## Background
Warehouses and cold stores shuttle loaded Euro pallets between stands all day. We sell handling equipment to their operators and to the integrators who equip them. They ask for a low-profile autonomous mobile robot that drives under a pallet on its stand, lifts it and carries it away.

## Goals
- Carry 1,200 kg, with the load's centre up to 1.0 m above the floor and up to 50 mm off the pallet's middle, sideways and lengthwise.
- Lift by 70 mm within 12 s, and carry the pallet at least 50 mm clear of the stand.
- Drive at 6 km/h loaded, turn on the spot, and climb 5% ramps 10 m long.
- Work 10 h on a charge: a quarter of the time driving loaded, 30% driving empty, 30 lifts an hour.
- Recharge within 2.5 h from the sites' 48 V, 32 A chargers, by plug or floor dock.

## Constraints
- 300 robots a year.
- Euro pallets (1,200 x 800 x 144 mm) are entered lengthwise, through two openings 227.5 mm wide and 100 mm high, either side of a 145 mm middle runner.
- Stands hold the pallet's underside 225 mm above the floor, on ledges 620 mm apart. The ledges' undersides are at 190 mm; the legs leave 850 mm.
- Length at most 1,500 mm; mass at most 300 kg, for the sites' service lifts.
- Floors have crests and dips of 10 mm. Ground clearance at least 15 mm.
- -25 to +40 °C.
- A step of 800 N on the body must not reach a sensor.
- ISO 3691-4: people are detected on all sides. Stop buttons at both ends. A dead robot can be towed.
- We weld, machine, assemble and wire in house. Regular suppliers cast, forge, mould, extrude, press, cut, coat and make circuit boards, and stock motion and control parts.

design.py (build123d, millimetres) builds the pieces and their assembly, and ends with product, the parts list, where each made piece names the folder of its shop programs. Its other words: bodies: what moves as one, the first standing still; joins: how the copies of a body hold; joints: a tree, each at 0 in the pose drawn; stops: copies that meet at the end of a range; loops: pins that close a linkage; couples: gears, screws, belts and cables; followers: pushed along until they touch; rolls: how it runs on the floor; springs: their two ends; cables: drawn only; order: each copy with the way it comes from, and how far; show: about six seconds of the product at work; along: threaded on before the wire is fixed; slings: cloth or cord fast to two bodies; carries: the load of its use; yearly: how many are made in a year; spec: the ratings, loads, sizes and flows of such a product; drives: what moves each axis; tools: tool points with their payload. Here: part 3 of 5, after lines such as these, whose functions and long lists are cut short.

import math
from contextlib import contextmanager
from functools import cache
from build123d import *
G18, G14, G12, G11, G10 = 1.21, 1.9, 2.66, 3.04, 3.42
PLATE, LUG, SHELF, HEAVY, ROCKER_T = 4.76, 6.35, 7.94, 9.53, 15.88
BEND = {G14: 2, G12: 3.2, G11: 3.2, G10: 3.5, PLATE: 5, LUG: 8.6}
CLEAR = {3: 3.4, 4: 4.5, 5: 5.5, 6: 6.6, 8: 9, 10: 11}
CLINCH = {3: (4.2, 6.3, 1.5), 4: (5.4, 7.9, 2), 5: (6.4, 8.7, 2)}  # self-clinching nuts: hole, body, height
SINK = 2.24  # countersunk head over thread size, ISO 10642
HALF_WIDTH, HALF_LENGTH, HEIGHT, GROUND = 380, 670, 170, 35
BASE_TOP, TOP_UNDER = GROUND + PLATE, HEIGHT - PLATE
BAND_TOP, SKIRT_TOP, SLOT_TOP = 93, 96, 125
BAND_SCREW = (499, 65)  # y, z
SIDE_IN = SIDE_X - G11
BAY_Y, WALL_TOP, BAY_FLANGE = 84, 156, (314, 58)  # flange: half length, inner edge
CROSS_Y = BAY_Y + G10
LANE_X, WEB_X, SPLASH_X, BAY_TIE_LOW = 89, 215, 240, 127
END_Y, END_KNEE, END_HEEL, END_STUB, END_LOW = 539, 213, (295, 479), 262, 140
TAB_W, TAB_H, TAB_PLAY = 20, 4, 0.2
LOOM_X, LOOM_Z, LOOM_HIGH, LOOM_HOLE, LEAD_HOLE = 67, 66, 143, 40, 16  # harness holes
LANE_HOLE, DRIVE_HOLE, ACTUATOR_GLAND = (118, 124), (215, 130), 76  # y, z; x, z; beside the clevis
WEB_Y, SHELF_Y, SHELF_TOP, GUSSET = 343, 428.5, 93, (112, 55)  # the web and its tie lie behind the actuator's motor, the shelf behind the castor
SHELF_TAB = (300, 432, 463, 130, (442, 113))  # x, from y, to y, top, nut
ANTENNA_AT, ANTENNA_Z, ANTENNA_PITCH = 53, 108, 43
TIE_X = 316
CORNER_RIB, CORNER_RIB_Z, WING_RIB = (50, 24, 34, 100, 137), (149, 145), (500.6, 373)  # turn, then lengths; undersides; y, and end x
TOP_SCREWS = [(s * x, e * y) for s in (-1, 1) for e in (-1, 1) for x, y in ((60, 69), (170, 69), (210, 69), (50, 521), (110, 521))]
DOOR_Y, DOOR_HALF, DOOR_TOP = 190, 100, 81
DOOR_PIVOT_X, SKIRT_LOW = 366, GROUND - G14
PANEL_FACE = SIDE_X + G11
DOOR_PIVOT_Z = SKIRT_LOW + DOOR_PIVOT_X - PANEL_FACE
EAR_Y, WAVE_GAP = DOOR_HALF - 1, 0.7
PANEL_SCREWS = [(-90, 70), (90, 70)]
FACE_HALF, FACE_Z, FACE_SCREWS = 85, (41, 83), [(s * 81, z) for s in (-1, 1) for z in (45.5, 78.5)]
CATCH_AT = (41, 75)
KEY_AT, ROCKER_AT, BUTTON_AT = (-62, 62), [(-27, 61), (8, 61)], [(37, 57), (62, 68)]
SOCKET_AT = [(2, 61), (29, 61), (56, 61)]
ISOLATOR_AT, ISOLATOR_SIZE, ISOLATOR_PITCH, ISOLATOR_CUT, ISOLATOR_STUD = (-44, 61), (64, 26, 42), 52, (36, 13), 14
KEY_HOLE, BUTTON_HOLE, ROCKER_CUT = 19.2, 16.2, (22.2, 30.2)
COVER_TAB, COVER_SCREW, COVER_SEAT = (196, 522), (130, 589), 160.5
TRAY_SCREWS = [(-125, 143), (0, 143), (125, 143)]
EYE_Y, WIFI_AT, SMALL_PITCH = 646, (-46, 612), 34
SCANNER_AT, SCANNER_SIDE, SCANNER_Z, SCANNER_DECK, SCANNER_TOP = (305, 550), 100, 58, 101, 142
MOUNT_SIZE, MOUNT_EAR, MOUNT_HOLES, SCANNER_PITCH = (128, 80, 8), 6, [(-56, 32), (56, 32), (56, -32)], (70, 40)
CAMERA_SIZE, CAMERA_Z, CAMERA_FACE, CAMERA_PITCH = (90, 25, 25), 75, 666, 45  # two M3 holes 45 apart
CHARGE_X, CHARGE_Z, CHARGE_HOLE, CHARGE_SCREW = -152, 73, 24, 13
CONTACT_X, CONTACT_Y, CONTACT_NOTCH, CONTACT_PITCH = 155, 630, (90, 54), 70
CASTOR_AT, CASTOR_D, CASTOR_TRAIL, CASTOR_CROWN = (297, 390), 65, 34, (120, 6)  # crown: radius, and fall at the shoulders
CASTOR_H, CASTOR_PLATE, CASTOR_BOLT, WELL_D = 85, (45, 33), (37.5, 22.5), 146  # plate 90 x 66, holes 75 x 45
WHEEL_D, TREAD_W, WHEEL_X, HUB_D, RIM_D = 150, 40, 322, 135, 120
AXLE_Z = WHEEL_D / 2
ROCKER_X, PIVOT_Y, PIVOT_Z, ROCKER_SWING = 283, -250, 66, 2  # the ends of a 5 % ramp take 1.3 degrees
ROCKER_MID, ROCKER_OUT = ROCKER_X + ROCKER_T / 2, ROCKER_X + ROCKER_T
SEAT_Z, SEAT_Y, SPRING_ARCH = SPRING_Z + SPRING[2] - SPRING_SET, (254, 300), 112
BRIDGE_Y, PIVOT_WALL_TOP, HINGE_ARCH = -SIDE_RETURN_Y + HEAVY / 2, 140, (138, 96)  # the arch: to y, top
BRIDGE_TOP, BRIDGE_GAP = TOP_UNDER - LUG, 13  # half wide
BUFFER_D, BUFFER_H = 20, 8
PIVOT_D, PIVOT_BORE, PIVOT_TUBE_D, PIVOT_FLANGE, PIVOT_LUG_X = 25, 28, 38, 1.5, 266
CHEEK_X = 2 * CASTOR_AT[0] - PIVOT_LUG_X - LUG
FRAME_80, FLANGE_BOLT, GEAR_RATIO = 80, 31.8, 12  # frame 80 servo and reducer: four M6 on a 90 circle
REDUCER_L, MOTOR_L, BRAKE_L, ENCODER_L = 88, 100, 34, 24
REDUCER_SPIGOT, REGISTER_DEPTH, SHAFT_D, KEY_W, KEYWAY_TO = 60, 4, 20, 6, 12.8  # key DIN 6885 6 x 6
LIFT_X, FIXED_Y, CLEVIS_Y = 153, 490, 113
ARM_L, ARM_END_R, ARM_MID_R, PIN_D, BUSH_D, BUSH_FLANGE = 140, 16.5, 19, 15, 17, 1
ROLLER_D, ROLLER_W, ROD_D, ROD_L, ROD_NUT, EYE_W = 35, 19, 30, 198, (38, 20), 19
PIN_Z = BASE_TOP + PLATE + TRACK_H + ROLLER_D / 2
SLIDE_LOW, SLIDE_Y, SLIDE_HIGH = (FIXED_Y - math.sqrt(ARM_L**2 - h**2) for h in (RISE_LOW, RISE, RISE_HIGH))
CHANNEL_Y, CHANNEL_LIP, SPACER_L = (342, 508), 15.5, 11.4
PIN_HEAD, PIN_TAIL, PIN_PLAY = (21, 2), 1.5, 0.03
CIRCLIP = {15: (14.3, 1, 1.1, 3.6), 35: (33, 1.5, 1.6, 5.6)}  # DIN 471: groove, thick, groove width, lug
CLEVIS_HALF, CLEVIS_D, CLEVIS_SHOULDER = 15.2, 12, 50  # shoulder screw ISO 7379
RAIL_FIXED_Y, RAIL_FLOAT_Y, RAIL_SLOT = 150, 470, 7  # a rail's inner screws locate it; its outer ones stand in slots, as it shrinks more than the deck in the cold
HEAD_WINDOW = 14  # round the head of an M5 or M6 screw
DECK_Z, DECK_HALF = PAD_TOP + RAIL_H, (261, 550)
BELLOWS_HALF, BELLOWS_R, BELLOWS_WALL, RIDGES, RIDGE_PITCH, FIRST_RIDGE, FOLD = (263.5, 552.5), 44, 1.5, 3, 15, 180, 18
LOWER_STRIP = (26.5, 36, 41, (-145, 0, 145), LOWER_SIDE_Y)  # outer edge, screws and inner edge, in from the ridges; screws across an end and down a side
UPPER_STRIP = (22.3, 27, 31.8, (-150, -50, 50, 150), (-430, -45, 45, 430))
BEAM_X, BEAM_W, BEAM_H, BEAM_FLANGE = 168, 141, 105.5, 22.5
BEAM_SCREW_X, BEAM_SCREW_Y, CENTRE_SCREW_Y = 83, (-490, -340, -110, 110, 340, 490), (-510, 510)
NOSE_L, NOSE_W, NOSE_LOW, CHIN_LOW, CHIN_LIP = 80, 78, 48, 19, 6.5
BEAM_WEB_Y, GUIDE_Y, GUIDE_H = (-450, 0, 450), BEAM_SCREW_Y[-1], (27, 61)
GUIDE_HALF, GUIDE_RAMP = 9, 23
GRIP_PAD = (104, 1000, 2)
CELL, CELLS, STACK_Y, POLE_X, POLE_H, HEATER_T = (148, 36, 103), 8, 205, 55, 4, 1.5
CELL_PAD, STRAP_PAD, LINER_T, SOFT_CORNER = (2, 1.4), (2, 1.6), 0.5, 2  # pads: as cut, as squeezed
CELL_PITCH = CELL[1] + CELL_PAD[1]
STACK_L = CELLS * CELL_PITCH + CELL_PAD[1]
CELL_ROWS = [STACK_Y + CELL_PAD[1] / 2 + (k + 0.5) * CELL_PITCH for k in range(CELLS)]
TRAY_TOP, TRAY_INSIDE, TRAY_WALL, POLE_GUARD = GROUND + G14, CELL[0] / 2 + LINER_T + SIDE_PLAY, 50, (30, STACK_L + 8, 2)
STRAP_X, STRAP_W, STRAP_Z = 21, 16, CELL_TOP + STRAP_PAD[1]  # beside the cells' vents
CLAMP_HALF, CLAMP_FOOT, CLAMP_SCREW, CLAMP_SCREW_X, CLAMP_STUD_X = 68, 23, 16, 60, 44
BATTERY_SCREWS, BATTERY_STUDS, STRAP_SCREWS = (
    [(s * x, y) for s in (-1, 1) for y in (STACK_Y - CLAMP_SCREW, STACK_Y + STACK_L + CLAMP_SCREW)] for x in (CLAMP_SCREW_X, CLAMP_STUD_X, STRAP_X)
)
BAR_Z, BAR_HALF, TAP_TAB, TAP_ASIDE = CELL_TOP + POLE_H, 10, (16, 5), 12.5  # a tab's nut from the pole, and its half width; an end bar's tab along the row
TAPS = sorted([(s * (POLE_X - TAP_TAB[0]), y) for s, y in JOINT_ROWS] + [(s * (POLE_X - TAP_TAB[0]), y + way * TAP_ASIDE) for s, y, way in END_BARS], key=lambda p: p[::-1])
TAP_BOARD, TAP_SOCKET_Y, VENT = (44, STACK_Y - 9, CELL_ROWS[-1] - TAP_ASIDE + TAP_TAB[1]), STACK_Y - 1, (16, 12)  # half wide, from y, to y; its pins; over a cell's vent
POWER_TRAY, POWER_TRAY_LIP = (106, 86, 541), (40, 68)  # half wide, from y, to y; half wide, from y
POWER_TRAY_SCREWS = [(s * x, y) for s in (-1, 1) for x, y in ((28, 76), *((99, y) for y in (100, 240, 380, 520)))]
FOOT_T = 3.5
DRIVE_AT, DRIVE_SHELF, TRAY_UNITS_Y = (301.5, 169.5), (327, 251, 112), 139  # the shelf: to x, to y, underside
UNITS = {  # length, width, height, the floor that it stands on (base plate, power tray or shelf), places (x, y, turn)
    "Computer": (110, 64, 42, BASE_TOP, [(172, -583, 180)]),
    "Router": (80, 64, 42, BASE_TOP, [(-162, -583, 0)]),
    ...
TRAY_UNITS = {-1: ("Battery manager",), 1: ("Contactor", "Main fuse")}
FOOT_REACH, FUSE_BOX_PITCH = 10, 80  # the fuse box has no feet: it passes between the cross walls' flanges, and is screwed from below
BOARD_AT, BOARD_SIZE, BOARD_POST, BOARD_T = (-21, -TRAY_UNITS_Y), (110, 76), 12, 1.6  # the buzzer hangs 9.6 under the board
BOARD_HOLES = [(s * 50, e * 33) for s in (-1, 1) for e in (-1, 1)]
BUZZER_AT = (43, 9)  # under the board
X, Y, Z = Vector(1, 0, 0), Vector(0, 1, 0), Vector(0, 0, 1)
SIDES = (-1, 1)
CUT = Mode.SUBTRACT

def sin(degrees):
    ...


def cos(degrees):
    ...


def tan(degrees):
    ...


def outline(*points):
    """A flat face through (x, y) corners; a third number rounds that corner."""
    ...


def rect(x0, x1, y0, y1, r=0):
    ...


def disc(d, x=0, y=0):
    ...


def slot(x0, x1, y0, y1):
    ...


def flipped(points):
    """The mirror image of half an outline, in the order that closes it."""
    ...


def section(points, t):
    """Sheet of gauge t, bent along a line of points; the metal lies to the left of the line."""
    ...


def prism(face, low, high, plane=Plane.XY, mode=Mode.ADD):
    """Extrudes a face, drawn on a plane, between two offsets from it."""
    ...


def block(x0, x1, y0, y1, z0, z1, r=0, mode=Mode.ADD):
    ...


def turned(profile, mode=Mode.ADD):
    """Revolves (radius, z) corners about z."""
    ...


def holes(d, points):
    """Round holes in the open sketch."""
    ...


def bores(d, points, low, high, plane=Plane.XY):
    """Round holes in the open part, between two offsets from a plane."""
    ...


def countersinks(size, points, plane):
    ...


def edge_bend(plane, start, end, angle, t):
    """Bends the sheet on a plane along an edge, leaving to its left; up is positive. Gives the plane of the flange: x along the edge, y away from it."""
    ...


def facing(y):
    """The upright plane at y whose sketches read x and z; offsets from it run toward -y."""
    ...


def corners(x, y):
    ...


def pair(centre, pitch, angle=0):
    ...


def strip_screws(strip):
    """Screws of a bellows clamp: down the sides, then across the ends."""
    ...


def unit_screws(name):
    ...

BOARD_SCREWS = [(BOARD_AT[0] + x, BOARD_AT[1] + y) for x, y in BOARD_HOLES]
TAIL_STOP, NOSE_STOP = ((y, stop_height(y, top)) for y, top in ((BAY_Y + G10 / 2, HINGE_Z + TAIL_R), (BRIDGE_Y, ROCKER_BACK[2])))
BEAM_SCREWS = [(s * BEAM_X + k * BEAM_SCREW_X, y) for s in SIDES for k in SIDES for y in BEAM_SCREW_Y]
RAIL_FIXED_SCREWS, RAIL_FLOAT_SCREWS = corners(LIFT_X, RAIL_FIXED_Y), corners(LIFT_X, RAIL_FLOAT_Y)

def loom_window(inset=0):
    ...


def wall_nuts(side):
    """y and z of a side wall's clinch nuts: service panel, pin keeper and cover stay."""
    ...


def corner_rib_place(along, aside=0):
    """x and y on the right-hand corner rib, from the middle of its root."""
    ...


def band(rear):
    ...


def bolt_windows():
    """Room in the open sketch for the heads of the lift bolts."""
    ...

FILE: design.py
def make_deck():
    with BuildPart() as piece:
        with BuildSketch():
            RectangleRounded(2 * DECK_HALF[0], 2 * DECK_HALF[1], 3)
            bolt_windows()
            holes(4, BEAM_SCREWS + [(0, y) for y in CENTRE_SCREW_Y])
            with Locations(*RAIL_FLOAT_SCREWS):
                SlotOverall(RAIL_SLOT, CLEAR[5], rotation=90, mode=CUT)
        extrude(amount=PLATE)
        countersinks(5, RAIL_FIXED_SCREWS, Plane.XY.offset(PLATE))
        countersinks(4, strip_screws(UPPER_STRIP), Plane.XY.offset(PLATE))
    return piece.part


def make_beam_sheet():
    with BuildPart() as piece:
        with BuildSketch():
            RectangleRounded(2 * DECK_HALF[0], 2 * DECK_HALF[1], 3)
            bolt_windows()
            holes(HEAD_WINDOW, RAIL_FLOAT_SCREWS)
            holes(CLEAR[4], BEAM_SCREWS + [(0, y) for y in CENTRE_SCREW_Y])
        extrude(amount=G11)
    return piece.part


def bellows_ring(inset, z):
    x, y = (half - inset for half in BELLOWS_HALF)
    return Plane.XY.offset(z) * rect(-x, x, -y, y, BELLOWS_R - inset)


def bellows_folds():
    """The outer skin as (inset from the ridges, z), from the top plate to the deck."""
    folds = [(5, HEIGHT), (5, HEIGHT + BELLOWS_WALL + 0.3), (12, FIRST_RIDGE - 5)]
    for k in range(RIDGES):
        z = FIRST_RIDGE + k * RIDGE_PITCH
        folds += [(0, z - 0.7), (0, z + 0.7), (FOLD, z + (RIDGE_PITCH / 2 if k < RIDGES - 1 else 9))]
    return folds + [(11, DECK_Z - BELLOWS_WALL - 0.8), (11, DECK_Z)]


@cache
def bellows_body():
    with BuildPart() as body:
        loft([bellows_ring(*fold) for fold in bellows_folds()], ruled=True)
    return body.part

def make_bellows():
    inside = [(inset + 4, z) for inset, z in bellows_folds()[2:-2]]
    inside = [(12, HEIGHT + BELLOWS_WALL), *inside, (17, DECK_Z - BELLOWS_WALL)]
    with BuildPart() as piece:
        add(bellows_body())
        loft([bellows_ring(*fold) for fold in inside], ruled=True, mode=CUT)
        for strip, z in ((LOWER_STRIP, HEIGHT), (UPPER_STRIP, DECK_Z - BELLOWS_WALL)):
            extrude(bellows_ring(strip[2], z), amount=BELLOWS_WALL, mode=CUT)
            bores(CLEAR[4], strip_screws(strip), z, z + BELLOWS_WALL)
    return piece.part


def clamp_strip(strip, half, places, hole, t):
    """Clamps a bellows flange; its screws lie on y = 0 and the bellows' inside is at -y."""
    with BuildPart() as piece:
        with BuildSketch():
            add(rect(-half, half, strip[1] - strip[2], strip[1] - strip[0], 2))
            holes(hole, [(u, 0) for u in places])
        extrude(amount=t)
    return piece.part


def make_lower_side_strip():
    return clamp_strip(LOWER_STRIP, 490, LOWER_STRIP[4], CLEAR[4], G12)


def make_lower_end_strip():
    return clamp_strip(LOWER_STRIP, 180, LOWER_STRIP[3], CLEAR[4], G12)


def make_upper_side_strip():
    return clamp_strip(UPPER_STRIP, 490, UPPER_STRIP[4], 4, PLATE)


def make_upper_end_strip():
    return clamp_strip(UPPER_STRIP, 180, UPPER_STRIP[3], 4, PLATE)


def make_beam():
    """A hat section; the wall with the hand slot (-x) faces the other beam."""
    x = BEAM_W / 2
    half = [(x + BEAM_FLANGE, G12), (x, G12), (x, BEAM_H)]
    with BuildPart() as piece:
        prism(section(half + flipped(half), G12), -DECK_HALF[1], DECK_HALF[1], Plane.XZ)
        bores(CLEAR[4], [(k * BEAM_SCREW_X, y) for k in SIDES for y in BEAM_SCREW_Y], 0, G12)
        prism(slot(-90, 90, 57, 82), -x, G12 - x, Plane.YZ, CUT)
    return piece.part


NOSE_TAPER = math.degrees(math.atan2((BEAM_W - NOSE_W) / 2, NOSE_L))
CHIN_SLOPE = math.degrees(math.atan2(NOSE_LOW - CHIN_LOW, NOSE_L))


def make_beam_nose():
    """A tapered top with its front and two cheeks folded down; y from the beam's end."""
    t, turn = G12, G12 + BEND[G12]
    top, front = Plane.XY.offset(BEAM_H - t), NOSE_L - turn
    run = NOSE_L / cos(NOSE_TAPER)
    cheek = lambda s, along: (s * (BEAM_W / 2 - along * sin(NOSE_TAPER) - turn * cos(NOSE_TAPER)), along * cos(NOSE_TAPER) - turn * sin(NOSE_TAPER))
    first, last, lip = turn * tan(NOSE_TAPER), run - 7, NOSE_W / 2 - 7
    with BuildPart() as piece:
        half = [cheek(1, first), cheek(1, last), (lip - 1, cheek(1, last)[1] - 1.5, 1), (lip, front)]
        prism(outline(*half, *flipped(half)), 0, t, top)
        face, deep = edge_bend(top, (-lip, front), (lip, front), -90, t), BEAM_H - NOSE_LOW - turn
        wide = NOSE_W / 2 - lip - 0.6
        prism(outline((0, 0), (2 * lip, 0), (2 * lip, 2), (2 * lip + wide, 4), (2 * lip + wide, deep), (-wide, deep), (-wide, 4), (0, 2)), 0, t, face)
        for s in SIDES:
            side = edge_bend(top, *(cheek(s, last), cheek(s, first))[::s], -90, t)
            u = lambda along: last - along if s > 0 else along - first
            tip = run - t - 0.3
            prism(outline((u(first), 0), (u(last), 0), (u(last), 2), (u(tip), 4), (u(tip), deep + 1), (u(first), BEAM_H - CHIN_LOW - turn)), 0, t, side)
    return piece.part


def make_beam_chin():
    """The undercut of the nose, with a lip in the beam's mouth."""
    t, knee = G12, 4
    z = lambda y: CHIN_LOW + y * tan(CHIN_SLOPE)
    end = NOSE_L - t - 0.3
    with BuildPart() as piece:
        prism(section([(knee, CHIN_LIP), (knee, z(knee)), (end, z(end))], t), -BEAM_W / 2, BEAM_W / 2, Plane.YZ)
        under = Plane((0, 0, CHIN_LOW), X, (0, -sin(CHIN_SLOPE), cos(CHIN_SLOPE)))
        inside = lambda y: BEAM_W / 2 - (t + 0.2) / cos(NOSE_TAPER) - y * tan(NOSE_TAPER)
        half = [(inside(knee + 5), -20), (inside(knee + 5), (knee + 5) / cos(CHIN_SLOPE)), (inside(NOSE_L), NOSE_L / cos(CHIN_SLOPE))]
        prism(outline(*half, *flipped(half)), -20, 20, under, Mode.INTERSECT)
    return piece.part


def make_beam_web():
    x, top = BEAM_W / 2 - G12 - 0.1, BEAM_H - G12
    with BuildPart() as piece:
        with BuildSketch():
            add(outline((-x, 0), (x, 0), (x, top, 5), (-x, top, 5)))
            holes(50, [(0, top / 2)])
        extrude(amount=G12)
    return piece.part


def make_beam_guide():
    """A wedge on the inner flange, with a ramp fore and aft, that steers the pallet's middle block; x from the beam's wall."""
    t, (knee, top) = G14, GUIDE_H
    crest = Plane.YZ.offset(BEAM_FLANGE - t)
    run = (BEAM_FLANGE - t - BEND[t] * (1 - cos(GUIDE_RAMP))) / sin(GUIDE_RAMP)
    with BuildPart() as piece:
        prism(rect(-GUIDE_HALF, GUIDE_HALF, G12, knee), 0, t, crest)
        for e in SIDES:
            ramp = edge_bend(crest, *((e * GUIDE_HALF, knee), (e * GUIDE_HALF, G12))[::e], -GUIDE_RAMP, t)
            u = lambda z: knee - z if e > 0 else z - G12
            prism(outline((u(knee), 0), (u(G12), 0), (u(G12), run - 10), (u(G12 + 4), run), (u(top), run)), 0, t, ramp)
    return piece.part


def make_grip_pad():
    with BuildPart() as piece:
        with BuildSketch():
            RectangleRounded(*GRIP_PAD[:2], 20)
        extrude(amount=GRIP_PAD[2])
    return piece.part


# ======================================================================== battery and boards
def power_tray(e):
    """Shuts one half of the centre lane from below, and carries all that stands in it."""
    (half, start, end), (lip, tip) = POWER_TRAY, POWER_TRAY_LIP
    side = [(lip, e * tip, 6), (lip, e * start, 3), (half, e * start, 6), (half, e * end, 6)]
    with BuildPart() as piece:
        with BuildSketch():
            add(outline(*side, *flipped(side)))
            holes(CLEAR[5], [(x, e * y) for x, y in POWER_TRAY_SCREWS + BATTERY_SCREWS])
            holes(4, [p for name in TRAY_UNITS[e] for p in unit_screws(name)])
            if e < 0:
                holes(3, BOARD_SCREWS)
                holes(8, [(BOARD_AT[0] + BUZZER_AT[0], BOARD_AT[1] + BUZZER_AT[1])])  # lets the buzzer's sound out
        extrude(amount=G12)
    return piece.part


def make_front_tray():
    return power_tray(-1)


def make_rear_tray():
    return power_tray(1)


def make_battery_tray():
    x = TRAY_INSIDE + G14
    with BuildPart() as piece:
        prism(section([(-x, TRAY_WALL), (-x, 0), (x, 0), (x, TRAY_WALL)], G14), 0, STACK_L, facing(STACK_Y + STACK_L))
        block(-CLAMP_HALF, CLAMP_HALF, STACK_Y - CLAMP_FOOT, STACK_Y + STACK_L + CLAMP_FOOT, 0, G14, r=4)
        bores(CLEAR[5], BATTERY_SCREWS, 0, G14)
        bores(5, BATTERY_STUDS, 0, G14)
    return piece.part


def soft_sheet(length, width, t):
    with BuildPart() as piece:
        with BuildSketch():
            RectangleRounded(length, width, SOFT_CORNER)
        extrude(amount=t)
    return piece.part


def make_cell_pad():
    """Insulates a cell from its neighbour or clamp, presses it with about 3 kN, and takes up its tolerance and swelling."""
    return soft_sheet(CELL[0], CELL[2], CELL_PAD[0])


def make_cell_liner():
    """Insulates the cans from a wall of the tray."""
    return soft_sheet(STACK_L, TRAY_WALL, LINER_T)


def make_strap_pad():
    """Insulates a strap, and holds the cells down."""
    return soft_sheet(STRAP_W + 2, STACK_L - 2 * CELL_PAD[1], STRAP_PAD[0])


def make_cell_clamp():
    """An end plate, pressing on the stack at y = 0: the tray ties its foot, and two straps its upper flange."""
    top, wide = STRAP_Z - TRAY_TOP, STRAP_X + STRAP_W / 2 + 2
    with BuildPart() as piece:
        prism(section([(0, top - 10), (0, 0), (CLAMP_FOOT, 0)], G10), -CLAMP_HALF, CLAMP_HALF, Plane.YZ)
        prism(section([(CLAMP_FOOT, top), (0, top), (0, top - 11)], G10), -wide, wide, Plane.YZ)
        bores(CLEAR[5], pair((0, CLAMP_SCREW), 2 * CLAMP_STUD_X), 0, G10)
        bores(CLINCH[5][0], pair((0, CLAMP_SCREW), 2 * CLAMP_SCREW_X), 0, G10)
        bores(CLINCH[5][0], pair((0, CLAMP_SCREW), 2 * STRAP_X), top - G10, top)
    return piece.part


def make_pole_guard():
    """Lines the top plate over a row of cell poles."""
    with BuildPart() as piece:
        with BuildSketch():
            RectangleRounded(*POLE_GUARD[:2], 5)
        extrude(amount=POLE_GUARD[2])
    return piece.part


def make_cell_strap():
    with BuildPart() as piece:
        with BuildSketch():
            RectangleRounded(STRAP_W, STACK_L + 2 * CLAMP_FOOT + 2, 4)
            holes(CLEAR[5], pair((0, 0), STACK_L + 2 * CLAMP_SCREW, 90))
        extrude(amount=G14)
    return piece.part


def tap_tab(y):
    """A tab at -x in the open sketch, for the nut that the tap board is screwed to."""
    reach, half = TAP_TAB
    add(rect(-reach - half, half, y - half, y + half, 3))
    holes(CLINCH[3][0], [(-reach, y)])


def make_busbar():
    """Slotted for the cells' tolerance."""
    with BuildPart() as piece:
        with BuildSketch():
            RectangleRounded(2 * BAR_HALF, CELL_PITCH + 2 * BAR_HALF, 5)
            tap_tab(0)
            with Locations(*pair((0, 0), CELL_PITCH, 90)):
                SlotOverall(CLEAR[6] + 1, CLEAR[6], rotation=90, mode=CUT)
        extrude(amount=G14)
    return piece.part


def make_end_bar():
    """Lies on a pole under a lug or the module's fuse, and brings it to the tap board."""
    with BuildPart() as piece:
        with BuildSketch():
            RectangleRounded(2 * BAR_HALF, 2 * BAR_HALF, 5)
            tap_tab(-TAP_ASIDE)
            holes(CLEAR[6], [(0, 0)])
        extrude(amount=G14)
    return piece.part


def make_tap_board():
    """Covers the straps. It is screwed to a tab at every cell joint, and fuses each tap there."""
    half, start, end = TAP_BOARD
    with BuildPart() as piece:
        with BuildSketch():
            add(rect(-half, half, start, end, 3))
            holes(3.2, TAPS)
            with Locations(*((0, y) for y in CELL_ROWS[:-1])):
                SlotOverall(*VENT, mode=CUT)
        extrude(amount=BOARD_T)
    return piece.part


def make_distribution_board():
    with BuildPart() as piece:
        with BuildSketch():
            RectangleRounded(*BOARD_SIZE, 3)
            holes(3.2, BOARD_HOLES)
        extrude(amount=BOARD_T)
    return piece.part


# ======================================================================== standard parts
HEADS = {  # across, high
    "ISO4762": {6: (10, 6), 8: (13, 8), 10: (16, 10)},
    "ISO7380": {3: (5.7, 1.65), 4: (7.6, 2.2), 5: (9.5, 2.75), 6: (10.5, 3.3)},
    "TAPPING": {2.9: (5.5, 2.4)},
}
SCREW_LOCK = " with nylon patch DIN 267-28"  # a dry lock: it harms no plastic, and bears being undone
SCREW_NAMES = {"ISO4762": "Cap screw", "ISO7380": "Button screw", "ISO10642": "Countersunk screw", "ISO4026": "Set screw", "TAPPING": "Tapping screw"}


def hexagon(across, low, high, mode=Mode.ADD):
    prism(outline(*((across / 2 / cos(30) * cos(a), across / 2 / cos(30) * sin(a)) for a in range(0, 360, 60))), low, high, mode=mode)


def screw(standard, d, length):
    shank = [(d / 2, 0.1 * d - length), (0.4 * d, -length), (0, -length)]
    across, high = HEADS[standard][d] if standard in HEADS else (SINK * d, 0)
    r = across / 2
    with BuildPart() as piece:
        if standard == "ISO10642":
            turned([(0, 0), (r, 0), (d / 2, d / 2 - r), *shank])
        elif standard == "ISO4026":
            turned([(0, 0), (d / 2, 0), *shank])
        elif standard == "ISO4762":
            turned([(0, high), (r - 0.1 * d, high), (r, high - 0.1 * d), (r, 0), (d / 2, 0), *shank])
        else:
            turned([(0, high), (0.42 * r, high), (0.85 * r, 0.5 * high), (r, 0.15 * high), (r, 0), (d / 2, 0), *shank])
        hexagon(d * {"ISO4762": 0.8, "ISO4026": 0.5}.get(standard, 0.6), high - 0.45 * d, high, CUT)
    return piece.part


def make_clevis_screw():
    """ISO 7379: a ground shoulder, and M10 beyond it."""
    r, end = (CLEVIS_D - PIN_PLAY) / 2, -CLEVIS_SHOULDER - 16
    with BuildPart() as piece:
        turned([(0, 9), (8, 9), (9, 8), (9, 0), (r, 0), (r, -CLEVIS_SHOULDER), (5, -CLEVIS_SHOULDER), (5, end + 1), (4, end), (0, end)])
        hexagon(6, 4, 9, CUT)
    return piece.part


def make_tab_screw():
    """DIN 923: it seats on its shoulder, and leaves the cover's fork free to slide."""
    with BuildPart() as piece:
        turned([(0, 4.4), (3.8, 4.4), (4.25, 4), (4.25, 2), (2.75, 2), (2.75, 0), (2, 0), (2, -5.6), (1.6, -6), (0, -6)])
        block(-5, 5, -0.5, 0.5, 3.2, 4.4, mode=CUT)
    return piece.part


def round_part(*profile):
    with BuildPart() as piece:
        turned(profile)
    return piece.part


def tube(bore, outside, length):
    return round_part((bore / 2, 0), (outside / 2, 0), (outside / 2, length), (bore / 2, length))


def nut(d, across, high):
    with BuildPart() as piece:
        hexagon(across, 0, high)
        bores(d, [(0, 0)], 0, high)
    return piece.part


def clinch_nut(d):
    shank, body, high = CLINCH[d]
    return round_part((d / 2, -0.9), (shank / 2, -0.9), (shank / 2, 0), (body / 2, 0), (body / 2, high), (d / 2, high))


def flanged_bush(bore, outside, length, flange):
    t = (outside - bore) / 2
    return round_part((bore / 2, t - length), (outside / 2, t - length), (outside / 2, 0), (flange / 2, 0), (flange / 2, t), (bore / 2, t))


def circlip(groove, thick, lug, sense=1):
    """DIN 471, or DIN 472 if sense is -1: a ring that thins toward two lugs with plier holes."""
    def band(d, y=0):
        return disc(d, 0, y) - disc(groove) if sense > 0 else disc(groove) - disc(d, 0, y)

    with BuildPart() as piece:
        with BuildSketch():
            add(band(groove + sense * lug, sense * lug / 8))
            add(band(groove + sense * 2 * lug) & rect(-1.5 * lug, 1.5 * lug, -groove, 0))
            add(rect(-lug / 2, lug / 2, -groove, 0), mode=CUT)
            holes(0.45 * lug, pair((0, -math.sqrt(((groove + sense * lug) / 2) ** 2 - lug**2)), 2 * lug))
        extrude(amount=thick)
    return piece.part


def shaft_clip(d):
    groove, thick, _, lug = CIRCLIP[d]
    return circlip(groove, thick, lug)


def pillar(d, across, length):
    """A hexagon standoff with a stud below and a tapped hole above."""
    with BuildPart() as piece:
        hexagon(across, 0, length)
        prism(disc(d), -4.5, 0)
        bores(d, [(0, 0)], length - 2.2 * d, length)
    return piece.part


def make_buffer():
    return round_part((0, -4.5), (2, -4.5), (2, 0), (BUFFER_D / 2, 0), (BUFFER_D / 2, BUFFER_H, 2), (0, BUFFER_H))


def grommet(hole, t, wall):
    r, lip = hole / 2, 1 + hole / 100
    return round_part((r - wall, -2), (r + lip, -2, 1), (r + lip, 0), (r, 0), (r, t), (r + lip, t), (r + lip, t + 2, 1), (r - wall, t + 2))


def make_edge_trim():
    with BuildPart() as piece:
        prism(loom_window(-1.2), -2, G10 + 2, facing(CROSS_Y))
        prism(loom_window(-2) - loom_window(), 0, G10, facing(CROSS_Y), CUT)
        prism(loom_window(2.4), -2, G10 + 2, facing(CROSS_Y), CUT)
    return piece.part


def make_rivet():
    grip = G11 + WAVE_GAP + G14
    return round_part((0, 2.4), (2.2, 1.7), (3.5, 0), (2, 0), (2, -grip), (3.5, -grip), (2.2, -grip - 1.7), (0, -grip - 2.4))


def make_key():
    with BuildPart() as piece:
        prism(slot(0, 28, -KEY_W / 2 + 0.01, KEY_W / 2 - 0.01), SHAFT_D / 2 - 3.5, SHAFT_D / 2 + 2.5, Plane((0, 0, 0), Z, X))
    return piece.part


# ======================================================================== bought units
def make_castor_plate():
    with BuildPart() as piece:
        block(*(s * half for half in CASTOR_PLATE for s in SIDES), CASTOR_H - 5, CASTOR_H, r=7)
        prism(disc(62), CASTOR_H - 12, CASTOR_H - 5)
        prism(disc(16), CASTOR_H - 17, CASTOR_H - 12)
        bores(CLEAR[8], corners(*CASTOR_BOLT), 0, CASTOR_H)
    return piece.part


def make_castor_fork():
    """The wheel trails at +y."""
    top, axle = CASTOR_H - 12.05, CASTOR_D / 2
    with BuildPart() as piece:
        prism(disc(60) - disc(16.1), top - 5, top)
        for s in SIDES:
            leg = outline((-14, top - 2), (14, top - 2), (CASTOR_TRAIL + 13, axle + 8, 10), (CASTOR_TRAIL + 13, axle - 13, 12), (CASTOR_TRAIL - 8, axle - 13, 12), (-14, top - 16, 10))
            prism(leg, *sorted((s * 22, s * 26)), Plane.YZ)
            prism(disc(15, CASTOR_TRAIL, axle), *sorted((s * 26, s * 30)), Plane.YZ)
        prism(disc(12, CASTOR_TRAIL, axle), -22, 22, Plane.YZ)
    return piece.part


def make_castor_wheel():
    """A hard, crowned tread: it touches the floor in a narrow patch, and so swivels lightly."""
    w, (crown, fall) = TREAD_W / 2, CASTOR_CROWN
    apex = CASTOR_D / 2 + crown / cos(fall) - crown
    half = [(6.03, w + 1.8), (10, w + 1.8), (10, w - 2), (22, w - 2), (23, w), (apex - w * tan(fall), w, 5)]
    return round_part(*half, (apex, 0, crown), *((p[0], -p[1], *p[2:]) for p in reversed(half)))


def make_reducer_case():
    bolts = corners(FLANGE_BOLT, FLANGE_BOLT)
    with BuildPart() as piece:
        for low, high in ((-12, 0), (-REDUCER_L, 18 - REDUCER_L)):
            block(-FRAME_80 / 2, FRAME_80 / 2, -FRAME_80 / 2, FRAME_80 / 2, low, high, r=6)
        prism(disc(76), 18 - REDUCER_L, -12)
        prism(disc(REDUCER_SPIGOT - 0.04), 0, 3)
        turned([(0, -REDUCER_L), (35, -REDUCER_L), (35, 4 - REDUCER_L), (18.05, 4 - REDUCER_L), (18.05, -52), (31, -52), (31, -14), (12.55, -14), (12.55, 3), (0, 3)], CUT)
        bores(6, bolts, -12, 0)
        bores(6, bolts, -REDUCER_L, 18 - REDUCER_L)
    return piece.part


def make_reducer_input():
    """Keyed hub and sun pinion."""
    with BuildPart() as piece:
        turned([(9.51, 6 - REDUCER_L), (18, 6 - REDUCER_L), (18, -51.8), (20, -51.8), (20, -49), (6, -49), (6, -30), (0, -30), (0, -51), (9.51, -51)])
        block(0, 12.3, -KEY_W / 2, KEY_W / 2, -REDUCER_L, -53, mode=CUT)
    return piece.part


def make_reducer_output():
    """Planet carrier and keyed shaft."""
    with BuildPart() as piece:
        turned([(0, -29.8), (6.5, -29.8), (6.5, -48.8), (30, -48.8), (30, -14.2), (12.5, -14.2), (12.5, 4), (SHAFT_D / 2 - 0.01, 4), (SHAFT_D / 2 - 0.01, 39), (SHAFT_D / 2 - 1, 40), (0, 40)])
        prism(slot(8, 36, -KEY_W / 2, KEY_W / 2), SHAFT_D / 2 - 3.5, SHAFT_D, Plane((0, 0, 0), Z, X), CUT)
    return piece.part


def make_motor_case():
    """Flange at z = 0, tail toward -z, plugs on top (+y)."""
    half, bolts = FRAME_80 / 2, corners(FLANGE_BOLT, FLANGE_BOLT)
    with BuildPart() as piece:
        block(-half, half, -half, half, -MOTOR_L, 0, r=6)
        for u, v in bolts:
            block(u - math.copysign(6, u), 2 * u, v - math.copysign(6, v), 2 * v, -MOTOR_L, -8, r=5.5, mode=CUT)
        bores(CLEAR[6], bolts, -8, 0)
        prism(disc(69.96), 0, 3)
        turned([(0, 3), (9.55, 3), (9.55, -12), (20.5, -12), (20.5, 10 - MOTOR_L), (7.05, 10 - MOTOR_L), (7.05, -MOTOR_L), (0, -MOTOR_L)], CUT)
        for x in (-12, 12):
            block(x - 9, x + 9, half, half + 20, -92, -70, r=3)
    return piece.part


def make_motor_rotor():
    """With its key, brake disc and encoder disc."""
    tail = -MOTOR_L - BRAKE_L - 14
    with BuildPart() as piece:
        turned([(0, 35), (9.5, 35), (9.5, -12.2), (20, -12.2), (20, 10.2 - MOTOR_L), (7, 10.2 - MOTOR_L), (7, -MOTOR_L - 10), (28, -MOTOR_L - 10), (28, -MOTOR_L - 14),
                (7, -MOTOR_L - 14), (7, tail + 6), (16, tail + 6), (16, tail + 3), (5, tail + 3), (5, tail), (0, tail)])
        block(0, 12, 0.01 - KEY_W / 2, KEY_W / 2 - 0.01, 8, 33)
    return piece.part


def make_motor_brake():
    return round_part((7.1, 0), (36, 0), (36, -BRAKE_L), (7.1, -BRAKE_L), (7.1, -14.2), (29, -14.2), (29, -9.8), (7.1, -9.8))


def make_motor_encoder():
    return round_part((18, 0), (30, 0), (30, -ENCODER_L, 4), (0, -ENCODER_L), (0, -16), (18, -16))


def make_actuator_housing():
    """Origin at the clevis screw; the rod leaves along +y and the motor lies at +x. The rod's nut stops at both ends of its chamber."""
    eye, tail = CLEVIS_HALF - 0.2, SLIDE_LOW - CLEVIS_Y - ROD_L
    with BuildPart() as piece:
        prism(outline((-14, -14, 13), (23, -14), (23, 14), (-14, 14, 13)), -eye, eye, Plane.YZ)
        for y0, y1, grow in ((22, 50, -1), (50, 86, 0), (86, 119, -1), (119, 130, -3)):
            prism(rect(-37 - grow, 110 + grow, -38 - grow, 38 + grow, 20 + grow), 0, y1 - y0, facing(y1))
        prism(rect(-31, 31, -29, 29, 8), 0, 79, facing(209))
        prism(disc(68, 70, 0), 0, 97, facing(227))
        prism(disc(15, ACTUATOR_GLAND, 0), 0, 8, facing(22))
        bores(ROD_D + 0.1, [(0, 0)], 0, 209 - tail, facing(209))
        bores(ROD_NUT[0] + 0.1, [(0, 0)], SLIDE_LOW - SLIDE_HIGH - ROD_NUT[1], 0, facing(tail))
        bores(CLEVIS_D + 0.1, [(0, 0)], -eye, eye, Plane.YZ)
    return piece.part


def make_actuator_rod():
    """Origin at its eye, which takes a flanged bush from each side."""
    half = EYE_W / 2 - BUSH_FLANGE
    with BuildPart() as piece:
        prism(disc(ROD_D), 20, ROD_L, facing(0))
        prism(disc(ROD_NUT[0]), ROD_L - ROD_NUT[1], ROD_L, facing(0))
        prism(outline((-22, -11.5), (-10, -14), (14, -14, 13.9), (14, 14, 13.9), (-10, 14), (-22, 11.5)), -half, half, Plane.YZ)
        bores(BUSH_D, [(0, 0)], -half, half, Plane.YZ)
    return piece.part


def make_scanner_base():
    """Its sockets look past the stop button, with 45 of straight room for an M12 plug."""
    high = SCANNER_DECK - SCANNER_Z
    with BuildPart() as piece:
        block(-SCANNER_SIDE / 2, SCANNER_SIDE / 2, -SCANNER_SIDE / 2, SCANNER_SIDE / 2, 0, high, r=10)
        chamfer(piece.edges().group_by(Axis.Z)[-1], 1)
        bores(5, corners(SCANNER_PITCH[0] / 2, SCANNER_PITCH[1] / 2), 0, 10)
        prism(rect(-6, 6, high - 5, high - 2), 64.5, 70, Plane((0, 0, 0), (-1, -1, 0), (-1, 1, 0)), CUT)  # status lamp
    return piece.part


def make_scanner_hood():
    high = SCANNER_TOP - SCANNER_DECK
    return round_part((0, 0), (31, 0), (37, 11, 40), (40.5, 25, 40), (42, high, 2), (0, high))


def make_camera_housing():
    """z out of the robot, from its back."""
    w, deep, h = CAMERA_SIZE
    with BuildPart() as piece:
        loft([Pos(0, 0, z) * slot(-w / 2 + k, w / 2 - k, -h / 2 + k, h / 2 - k) for z, k in ((0, 0), (deep - 8, 0), (deep, 3))], ruled=True)
        prism(slot(-40, 40, -7.5, 7.5), deep - 2, deep, mode=CUT)
        bores(3, pair((0, 0), CAMERA_PITCH), 0, 6)
    return piece.part


def make_camera_glass():
    with BuildPart() as piece:
        prism(slot(-40, 40, -7.5, 7.5), 0, 2)
        prism(slot(-20.5, -3.5, -6.5, 6.5), 1.6, 2, mode=CUT)
        for x, d in ((-32.5, 9), (-11.5, 12), (17.5, 9), (33, 6)):
            bores(d, [(x, 0)], 1.2, 2)
            prism(disc(d / 2, x, 0), 1.2, 1.8)
    return piece.part


def make_stop_collar():
    return round_part((0, -12), (11, -12), (11, 0), (14, 0), (14, 2), (10, 9), (10, 11), (7, 11), (7, 0), (0, 0))


def make_stop_head():
    """Fluted, to be twisted."""
    with BuildPart() as piece:
        turned([(0, 5), (7, 5), (7, 11), (9, 15), (14, 17), (14, 24, 2), (10, 24), (9, 23.4), (0, 23.4)])
        bores(2, [(14.4 * cos(a), 14.4 * sin(a)) for a in range(10, 360, 20)], 15, 24)
    return piece.part


def make_stop_contacts():
    """Ring nut and two-channel contact block."""
    return round_part((11, 0), (14.5, 0), (14.5, -10), (13, -10), (13, -33), (0, -33), (0, -11), (11, -11))


def panel_part(d, kind):
    """A round switch or socket, with its head on z = 0."""
    with BuildPart() as piece:
        turned([(0, -22), (d / 2 - 2, -22), (d / 2 - 2, -12), (d / 2, -12), (d / 2, 0), (d / 2 + 1.5, 0), (d / 2 + 1.5, 2.5, 1), (0, 2.5)])
        if kind == "key":
            block(-1.2, 1.2, -5, 5, -6, 2.5, mode=CUT)
        elif kind == "socket":
            block(-6, 6, -4, 4, -8, 2.5, mode=CUT)
        else:
            prism(disc(d - 3), 2.5, 4)
    return piece.part


def make_rocker_switch():
    (w, h), grip = (v / 2 - 0.1 for v in ROCKER_CUT), G18 + G11
    with BuildPart() as piece:
        block(-13, 13, -17.5, 17.5, 0, 2, r=2)
        block(-w, w, -h, h, -22, 0)
        prism(outline((-11, 2), (11, 2), (11, 7), (0, 4), (-11, 4)), -8, 8, Plane.YZ)
        for s in SIDES:
            prism(outline((s * h, -grip), (s * (h + 0.6), -grip), (s * h, -grip - 6)), -4, 4, Plane.YZ)
    return piece.part


def make_isolator():
    """Its face on z = 0, its lever through the panel, and two studs on top (+y)."""
    w, h, deep = ISOLATOR_SIZE
    with BuildPart() as piece:
        block(-w / 2, w / 2, -h / 2, h / 2, -deep, 0, r=2)
        block(*(s * (size / 2 - 0.5) for size in ISOLATOR_CUT for s in SIDES), 0, G11 + 1, r=1.5)
        prism(outline((-6, G11 + 1), (8, G11 + 1), (14, 17, 2), (9, 19, 2)), -5, 5, Plane.XZ)
        bores(3, pair((0, 0), ISOLATOR_PITCH), -6, 0)
        extrude([Plane((x, h / 2, -ISOLATOR_STUD), z_dir=Y) * disc(12) for x in (-20, 20)], amount=4)
    return piece.part


def make_door_magnet():
    reach = HALF_WIDTH - G14 - PANEL_FACE
    return round_part((0, -3), (1.5, -3), (1.5, 0), (4, 0), (4, reach), (0, reach))


def make_charge_socket():
    with BuildPart() as piece:
        block(-18, 18, -17.5, 17.5, 0, 2.5, r=4)
        turned([(0, -26), (CHARGE_HOLE / 2 - 0.2, -26), (CHARGE_HOLE / 2 - 0.2, 2.5), (13, 2.5), (13, 4), (10, 4), (10, -8), (4, -8), (4, 1), (0, 1)])
        bores(19, [(0, 0)], 1, 2.5)
        bores(CLEAR[3], [(s * CHARGE_SCREW, s * CHARGE_SCREW) for s in SIDES], 0, 2.5)
    return piece.part


def make_dock_contact():
    with BuildPart() as piece:
        block(-42, 42, -8, 10, 0, FOOT_T, r=3)
        block(-28, 28, -8, 10, FOOT_T, 12)
        block(-41, 41, 10, 24, 0, 12, r=3)
        for s in SIDES:
            prism(slot(s * 12, s * 30, 4, 8), 0, 1.5, facing(24), CUT)
        bores(CLEAR[4], pair((0, 0), CONTACT_PITCH), 0, FOOT_T)
    return piece.part


def make_radio_antenna():
    with BuildPart() as piece:
        prism(slot(-29, 29, -10.5, 10.5), 0, 2)
        prism(slot(-16, 16, -8, 8), 2, 4)
        bores(CLEAR[3], pair((0, 0), ANTENNA_PITCH), 0, 2)
    return piece.part


def small_unit(high, lens=0):
    """A sensor or antenna on the cover tray; it looks toward +y."""
    with BuildPart() as piece:
        block(-21, 21, -6, 6, 0, 2, r=3)
        block(-12, 12, -12, 9, 0, high, r=2)
        bores(CLEAR[3], pair((0, 0), SMALL_PITCH), 0, 2)
        if lens:
            prism(disc(lens, 0, 8), 0, 7, facing(16))
            bores(lens - 4, [(0, 8)], 0, 1, facing(16))
    return piece.part


PORTS = {  # sockets of the boxed units: x, y, z on the unit, and the way that the lead leaves
    "Computer": [(55, y, z, X) for y in (-24, -12, 0, 12, 24) for z in (16, 32)],
    "Router": [(40, y, z, X) for y in (-24, -12, 0, 12, 24) for z in (16, 32)],
    "Converter": [(55, y, 26, X) for y in (-10, 10)],
    "Safety controller": [(40, y, z, X) for y in (-24, -12, 0, 12, 24) for z in (16, 32)],
    "Traction drive": [(x, -27, 32, -Y) for x in (-48, -24, 0, 24, 48)],
    "Brake release": [(x, -15, 30, -Y) for x in (-40, 0, 40)],
    "Battery manager": [(x, y, 60, Z) for x in (-18, -6, 6, 18) for y in (-7, 7)],
    "Contactor": [(x, y, 46, Z) for x, y in ((-15, 0), (15, -8), (0, -13), (0, 13), (15, 8))],
    "Charge diode": [(x, -13, 41, -Y) for x in (-2, 14)],
    "Main fuse": [(x, 0, 30, Z) for x in (17, -17)],
    "Fuse box": [(x, y, 50, Z) for x in (-24, -8, 8, 24) for y in (-10, 10)] + [(x, s * 20, 16, Y * s) for s in SIDES for x in (-48, 48)] + [(-48, s * 20, 40, Y * s) for s in SIDES],
}
SOCKET_H, RIBBED = 5, ("Computer", "Converter", "Traction drive")


def boxed_unit(name):
    length, width, high, *_ = UNITS[name]
    with BuildPart() as piece:
        block(-length / 2, length / 2, -width / 2, width / 2, 0, high, r=3)
        if name == "Fuse box":
            bores(4, pair((0, 0), FUSE_BOX_PITCH), 0, 8)
        else:
            block(-length / 2 - FOOT_REACH - 6, length / 2 + FOOT_REACH + 6, -9, 9, 0, FOOT_T, r=4)
            bores(CLEAR[4], pair((0, 0), length + 2 * FOOT_REACH), 0, FOOT_T)
        if name in RIBBED:
            extrude([Pos(0, y, high - 4) * rect(-length, length, -1.5, 1.5) for y in range(8 - width // 2, width // 2 - 4, 6)], amount=4, mode=CUT)
        extrude([Plane((x, y, z), z_dir=way) * disc(10) for x, y, z, way in PORTS[name]], amount=SOCKET_H)
    return piece.part


def make_cell():
    with BuildPart() as piece:
        block(-CELL[0] / 2, CELL[0] / 2, -CELL[1] / 2, CELL[1] / 2, 0, CELL[2], r=2)
        for s in SIDES:
            prism(disc(16, s * POLE_X), CELL[2], CELL[2] + POLE_H)
        bores(6, pair((0, 0), 2 * POLE_X), CELL[2] + POLE_H - 8, CELL[2] + POLE_H)
    return piece.part


def make_heater_mat():
    with BuildPart() as piece:
        block(-72, 72, -STACK_L / 2 + 1, STACK_L / 2 - 1, 0, HEATER_T, r=4)
        block(-72, -CLAMP_HALF - 0.5, -STACK_L / 2 - 2, 0, 0, HEATER_T)
        block(-78, -CLAMP_HALF - 0.5, -STACK_L / 2 - 12, -STACK_L / 2 - 1, 0, 6, r=1)  # where its lead is potted
    return piece.part


def make_cable_lug():
    """The barrel points along +x."""
    with BuildPart() as piece:
        prism(slot(-7, 16, -7, 7), 0, G14)
        prism(disc(9, 0, 4.5), 9, 20, Plane.YZ)
        bores(CLEAR[6], [(0, 0)], 0, G14)
    return piece.part


FUSE_BLADE = 1.2


def make_module_fuse():
    with BuildPart() as piece:
        block(-6, 6, -CELL_PITCH / 2 - 7, CELL_PITCH / 2 + 7, 0, FUSE_BLADE, r=3)
        block(-7, 7, -11, 11, 0, 8, r=1)
        for e in SIDES:
            prism(slot(-CLEAR[6] / 2, CLEAR[6] / 2, e * (CELL_PITCH / 2 - 4), e * (CELL_PITCH / 2 + 4)), 0, FUSE_BLADE, mode=CUT)
    return piece.part


# ======================================================================== where each copy goes, in the order of assembly
PLACES, BODIES, SCREWS = {}, {"frame": []}, {}
JOINS, JOINTS, STOPS, LOOPS, COUPLES, FOLLOWERS, SPRINGS, DRIVES, WHEELS = [], [], [], [], [], [], [], [], []
BENCHES = [[]]
HERE = Location()
ENDS = {"rear": HERE, "front": Rot(0, 0, 180)}
SIDE_NAMES = {-1: "left", 1: "right"}


def at(origin, z=Z, x=None):
    return Plane(origin, x_dir=x, z_dir=z).location


def level(points, z, way=Z):
    return [at((x, y, z), way) for x, y in points]


def point(frame, *p):
    return [round(v, 3) for v in (frame * Pos(*p)).position]


def heading(frame, way):
    return [round(v, 5) for v in (Rot(*frame.orientation) * Pos(way)).position]


def put(piece, places, body="frame", frame=HERE):
    """Places copies of a piece, and gives their names."""
    names = []
    for place in places if isinstance(places, list) else [places]:
        PLACES.setdefault(piece, []).append(frame * place)
        names.append(f"{piece}-{len(PLACES[piece])}")
    BODIES.setdefault(body, []).extend(names)
    return names

def step(names, way=None, travel=250, frame=HERE):
    """The way is where they come from, or a list of moves from their place outward."""
    if isinstance(way, list):
        BENCHES[-1].append({"put": names, "path": [heading(frame, move) for move in way]})
    else:
        BENCHES[-1].append({"put": names, "from": heading(frame, way), "travel": travel} if way is not None else {"put": names})
    return names


def fit(piece, places, way=Z, travel=250, body="frame", frame=HERE):
    """Places copies, and puts them in from that way."""
    return step(put(piece, places, body, frame), way, travel, frame)


def push(piece, places, travel, body="frame", frame=HERE, sense=1):
    """Places copies, and puts each in along its own axis."""
    names, places, ways = put(piece, places, body, frame), places if isinstance(places, list) else [places], {}
    for name, place in zip(names, places):
        ways.setdefault(tuple(heading(frame * place, Z * sense)), []).append(name)
    for way, same in ways.items():
        step(same, Vector(way), travel)
    return names


def screws(standard, d, length, places, body="frame", frame=HERE, travel=0):
    size = f"{d}x{length}" if standard == "TAPPING" else f"M{d}x{length}"
    lock = SCREW_LOCK if length < 4 * d else ""  # a short screw stretches too little to stay tight by itself
    SCREWS[f"{SCREW_NAMES[standard]} {size}"] = (standard, d, length, f"{standard} {size}{lock}")
    return push(f"{SCREW_NAMES[standard]} {size}", places, travel or length + 3, body, frame)


def join(names, hosts, how):
    JOINS.extend([name, host, how] for name in names for host in hosts)
    return names


@contextmanager
def bench(name, way, travel=250, frame=HERE):
    """What is put together aside, and then goes in as one."""
    BENCHES.append([])
    yield
    steps = BENCHES.pop()
    BENCHES[-1].append({"group": name, "steps": steps})
    step(["@" + name], way, travel, frame)


def hinge(name, on, moves, place, axis, **more):
    JOINTS.append({"name": name, "type": "hinge", "on": on, "moves": moves, "at": place, "axis": axis, **more})


def upright(x, t, e=1):
    """For a flat piece drawn in y and z: from x to x + t, mirrored end for end if e is -1."""
    return at((x if e > 0 else x + t, 0, 0), X * e, Y * e)


def athwart(y, t, s):
    """For a flat piece drawn in x and z: from y to y + t, mirrored side for side if s is -1."""
    return at((0, y + t if s > 0 else y, 0), -Y * s, X * s)


def across(side, x, t):
    """The lower x of a plate that stands from x to x + t out from the centre line."""
    return x if side > 0 else -x - t


def lying(z, t, s, e=1):
    """For a flat piece drawn in x and y at the right rear: from z to z + t, turned or turned over to lie at that side and end."""
    return at((0, 0, z if s * e > 0 else z + t), Z * s * e, X * s)


def lift_frame(s, e):
    return Pos(s * LIFT_X, 0) * Rot(0, 0, 90 - 90 * e)


def clinched(piece, nuts, frame=HERE, way=Z):
    """A piece whose clinch nuts, {thread: places}, are pressed in before it goes in."""
    with bench(f"{piece.lower()} {len(PLACES.get(piece, [])) + 1}", way):
        host = fit(piece, HERE, None, frame=frame)
        for size, places in nuts.items():
            join(push(f"Clinch nut M{size}", places, 8, frame=frame), host, "press")
    return host


def fit_rocker_stop(s, stop, host):
    place = (s * ROCKER_MID, *stop)
    join(fit("Stop pad", Pos(*place), -Z, 100), host, "weld")
    return place


def weld_frame():
    """Gives the places of each rocker's two buffers."""
    under_flange, turn, up = lambda points: level(points, TOP_UNDER - G10, -Z), {-1: ENDS["front"], 1: ENDS["rear"]}, Z * 200
    side_nuts = {s: {4: [at((s * SIDE_IN, *p), -X * s) for p in wall_nuts(s)]} for s in SIDES}
    cross_nuts = {5: under_flange([(x, y) for x, y in TOP_SCREWS if 0 < y < BAY_Y])}
    end_nuts = {
        5: under_flange([(x, y) for x, y in TOP_SCREWS if y > BAY_Y]),
        4: under_flange([(s * COVER_TAB[0], COVER_TAB[1]) for s in SIDES]) + [at((x, END_Y - G10, z), -Y) for x, z in TRAY_SCREWS],
    }
    base = fit("Base plate", Pos(0, 0, GROUND), None)
    join(fit("Thrust block", [lift_frame(s, e) * Pos(0, CHANNEL_Y[1], BASE_TOP) for s, e in corners(1, 1)]), base, "weld")
    sides = {s: join(clinched(f"{SIDE_NAMES[s].title()} wall", side_nuts[s]), base, "weld") for s in SIDES}
    sills = {(s, e): join(fit("Front sill" if e < 0 else "Rear sill", lying(GROUND, PLATE, s), -Z, 30), sides[s], "weld") for s, e in corners(1, 1)}
    cross = {e: join(clinched("Cross wall", cross_nuts, turn[e], [Z * (TAB_H + 0.1), -Y * e * 30, up]), base + sides[-1] + sides[1] + sills[-1, e] + sills[1, e], "weld") for e in SIDES}
    for s in SIDES:
        for piece, x, t, hosts in (("Bay tie", LANE_X + (G10 - PLATE) / 2, PLATE, []), ("Splash wall", SPLASH_X, G10, base)):
            join(fit(piece, upright(across(s, x, t), t), [X * s * (BAY_FLANGE[0] + 10 - x), up]), hosts + cross[-1] + cross[1], "weld")
    lanes = {e: join(fit("Lane wall", [upright(across(s, LANE_X, G10), G10, e) for s in SIDES]), base + cross[e], "weld") for e in SIDES}
    ends = {e: join(clinched("End wall", end_nuts, turn[e]), base + lanes[e] + sides[-e], "weld") for e in SIDES}
    webs, buffers = {}, {}
    for s, e in corners(1, 1):
        webs[s, e] = join(fit("Lift web", upright(across(s, WEB_X, G10), G10, e)), base + ends[e], "weld")
        join(fit("Cover rib", upright(across(s, LANE_X, G10), G10, e), Y * e, 100), ends[e], "weld")
        join(fit("Clevis lug", [upright(s * LIFT_X + across(k, CLEVIS_HALF, HEAVY), HEAVY, e) for k in SIDES]), base + cross[e], "weld")
        join(fit("Band bracket", Pos(0, e * BAND_SCREW[0]) * upright(across(s, HALF_WIDTH - G11 - PLATE, PLATE), PLATE)), base, "weld")
    shelf = join(fit("Corner shelf", Pos(0, 0, SHELF_TOP - PLATE)), webs[1, 1] + ends[1], "weld")
    join(fit("Shelf gusset", Pos(WEB_X + G10, 0, SHELF_TOP) * athwart(SHELF_Y, G10, 1)), webs[1, 1] + shelf, "weld")
    join(clinched("Shelf tab", {4: [at((*SHELF_TAB[4], 0), -Z)]}, upright(SHELF_TAB[0], G11)), shelf, "weld")
    for s, e in corners(1, 1):
        wall = join(fit("Pivot wall" if e < 0 else "Spring wall", upright(across(s, PIVOT_LUG_X, LUG), LUG)), base + cross[e], "weld")
        join(fit("Web tie", athwart(across(e, WEB_Y, LUG), LUG, s)), base + webs[s, e] + wall, "weld")
        if e < 0:
            over = join(fit("Rocker bridge", athwart(BRIDGE_Y - HEAVY / 2, HEAVY, s), [-Y * 45, up]), wall + sides[s] + sills[s, e], "weld")
            join(fit("Pivot lug", Pos(0, PIVOT_Y) * upright(across(s, SIDE_IN - LUG, LUG), LUG), [-X * s * 30, up]), sills[s, e] + sides[s], "weld")
            buffers[s] = [fit_rocker_stop(s, NOSE_STOP, over), fit_rocker_stop(s, TAIL_STOP, cross[1])]
        else:
            over = join(fit("Spring bridge", athwart(SEAT_Y[1], HEAVY, s), [Y * 45, up]), base + wall + sides[s] + sills[s, e], "weld")
            join(fit("Guide cheek", upright(across(s, CHEEK_X, LUG), LUG), [-X * s * 20, up]), sills[s, e] + over, "weld")
            join(fit("Spring seat", lying(SEAT_Z, HEAVY, s)), wall + over, "weld")
        join(fit("Bogie cap", lying(BRIDGE_TOP, LUG, s, e)), wall + over + webs[s, e], "weld")
        if (s, e) != (-1, 1):
            join(fit("Drive shelf", lying(DRIVE_SHELF[2], G10, s, e)), wall + cross[e], "weld")
        wing = join(fit("Wing rib", athwart(across(e, WING_RIB[0], PLATE), PLATE, s)), webs[s, e] + ends[e], "weld")
        (x, y), along = corner_rib_place(0, -s * e * HEAVY / 2), Vector(s * cos(CORNER_RIB[0]), e * sin(CORNER_RIB[0]))
        join(fit("Corner rib", at((s * x, e * y, 0), along.cross(Z), along)), webs[s, e] + wing + ends[e], "weld")
    for s in SIDES:
        join(fit("Tie plate", at((-s * TIE_X, s * END_HEEL[1], SKIRT_TOP), Y * s, -X * s), Y * s, 30), ends[s], "weld")
    for end in ENDS.values():
        push("Loom grommet", [at((k * LOOM_X, END_Y - G10, LOOM_Z), Y) for k in (-1, 0, 1)], 20, frame=end)
        push("Lead grommet", [at((s * (LIFT_X + ACTUATOR_GLAND), BAY_Y, PIN_Z), Y) for s in SIDES], 20, frame=end)
        push("Loom grommet", [at((s * DRIVE_HOLE[0], BAY_Y, DRIVE_HOLE[1]), Y) for s in SIDES], 20, frame=end)
        push("Loom grommet", [at((s * LANE_X, *LANE_HOLE), X * s) for s in SIDES], 20, frame=end)
        fit("Edge trim", HERE, -Y, 20, frame=end)
    return buffers


def fit_castor(s, e, body):
    name, spot = f"{'front' if e < 0 else 'rear'} {SIDE_NAMES[s]}", Pos(s * CASTOR_AT[0], e * CASTOR_AT[1]) * Rot(0, 0, 90 - 90 * e)
    axle = (0, CASTOR_TRAIL, CASTOR_D / 2)
    wheel = put("Castor wheel", at(axle, X), f"{name} castor wheel", spot)
    step(put("Castor plate", spot, body) + put("Castor fork", spot, f"{name} fork") + wheel, -Z, 100)
    screws("ISO4762", 8, 14, level(corners(*CASTOR_BOLT), CASTOR_H - 5, -Z), body, spot, CASTOR_H)
    hinge(f"{name} swivel", body, f"{name} fork", point(spot, 0, 0, CASTOR_H - 12), [0, 0, 1])
    hinge(f"{name} castor", f"{name} fork", f"{name} castor wheel", point(spot, *axle), [1, 0, 0])
    WHEELS.append([f"{name} castor", wheel[0]])


def fit_round_switch(piece, place, frame, size, grip=G11):
    push(piece, place, 30, frame=frame)
    push(f"Panel nut M{size}", place * Pos(0, 0, -grip - 3), 25, frame=frame, sense=-1)


def fit_service_panel(s):
    side, spot = SIDE_NAMES[s], Pos(0, DOOR_Y) * Rot(0, 0, 90 - 90 * s)
    on = lambda u, z, out=0: at((PANEL_FACE + out, u, z), X, Y)
    with bench(f"{side} service panel", X, 80, spot):
        panel = fit("Switch panel" if s > 0 else "Socket panel", HERE, None, frame=spot)
        if s > 0:
            fit("Face plate", on(0, 0), X, 20, frame=spot)
            screws("ISO7380", 3, 4, [on(*p, G18) for p in FACE_SCREWS], frame=spot)
            fit_round_switch("Key switch", on(*KEY_AT, G18), spot, 19, G18 + G11)
            for p in BUTTON_AT:
                fit_round_switch("Push button", on(*p, G18), spot, 16, G18 + G11)
            join(push("Rocker switch", [on(*p, G18) for p in ROCKER_AT], 30, frame=spot), panel, "snap")
        else:
            for p in SOCKET_AT:
                fit_round_switch("Service socket", on(*p), spot, 19)
            push("Isolator", on(*ISOLATOR_AT, -G11), 30, frame=spot, sense=-1)
            screws("ISO7380", 3, 8, [on(*p) for p in pair(ISOLATOR_AT, ISOLATOR_PITCH)], frame=spot)
        magnet = push("Door magnet", on(*CATCH_AT), 10, frame=spot)
    screws("ISO7380", 4, 8, [on(*p) for p in PANEL_SCREWS], frame=spot)
    door = fit("Door", HERE, X, 40, f"{side} door", spot)
    washers = fit("Wave washer", [at((DOOR_PIVOT_X, e * (EAR_Y + 0.1), DOOR_PIVOT_Z), Y * e) for e in SIDES], -Z, 25, frame=spot)
    push("Rivet", [at((DOOR_PIVOT_X, e * (EAR_Y + WAVE_GAP + G11), DOOR_PIVOT_Z), Y * e) for e in SIDES], 15, frame=spot)
    # The washers' friction holds the door where it is left; shut, the magnet holds it as well
    hinge(f"{side} door", "frame", f"{side} door", point(spot, DOOR_PIVOT_X, 0, DOOR_PIVOT_Z), heading(spot, Y), range=[0, 90], holds_by=[washers[0], door[0]])
    STOPS.extend([{"joint": f"{side} door", "at": 0, "between": door + magnet}, {"joint": f"{side} door", "at": 90, "between": door + panel}])


def axle_frame(s):
    """z outward along the wheel's axis from the rocker's inner face, y up."""
    return at((s * ROCKER_X, 0, AXLE_Z), X * s, Y * s)
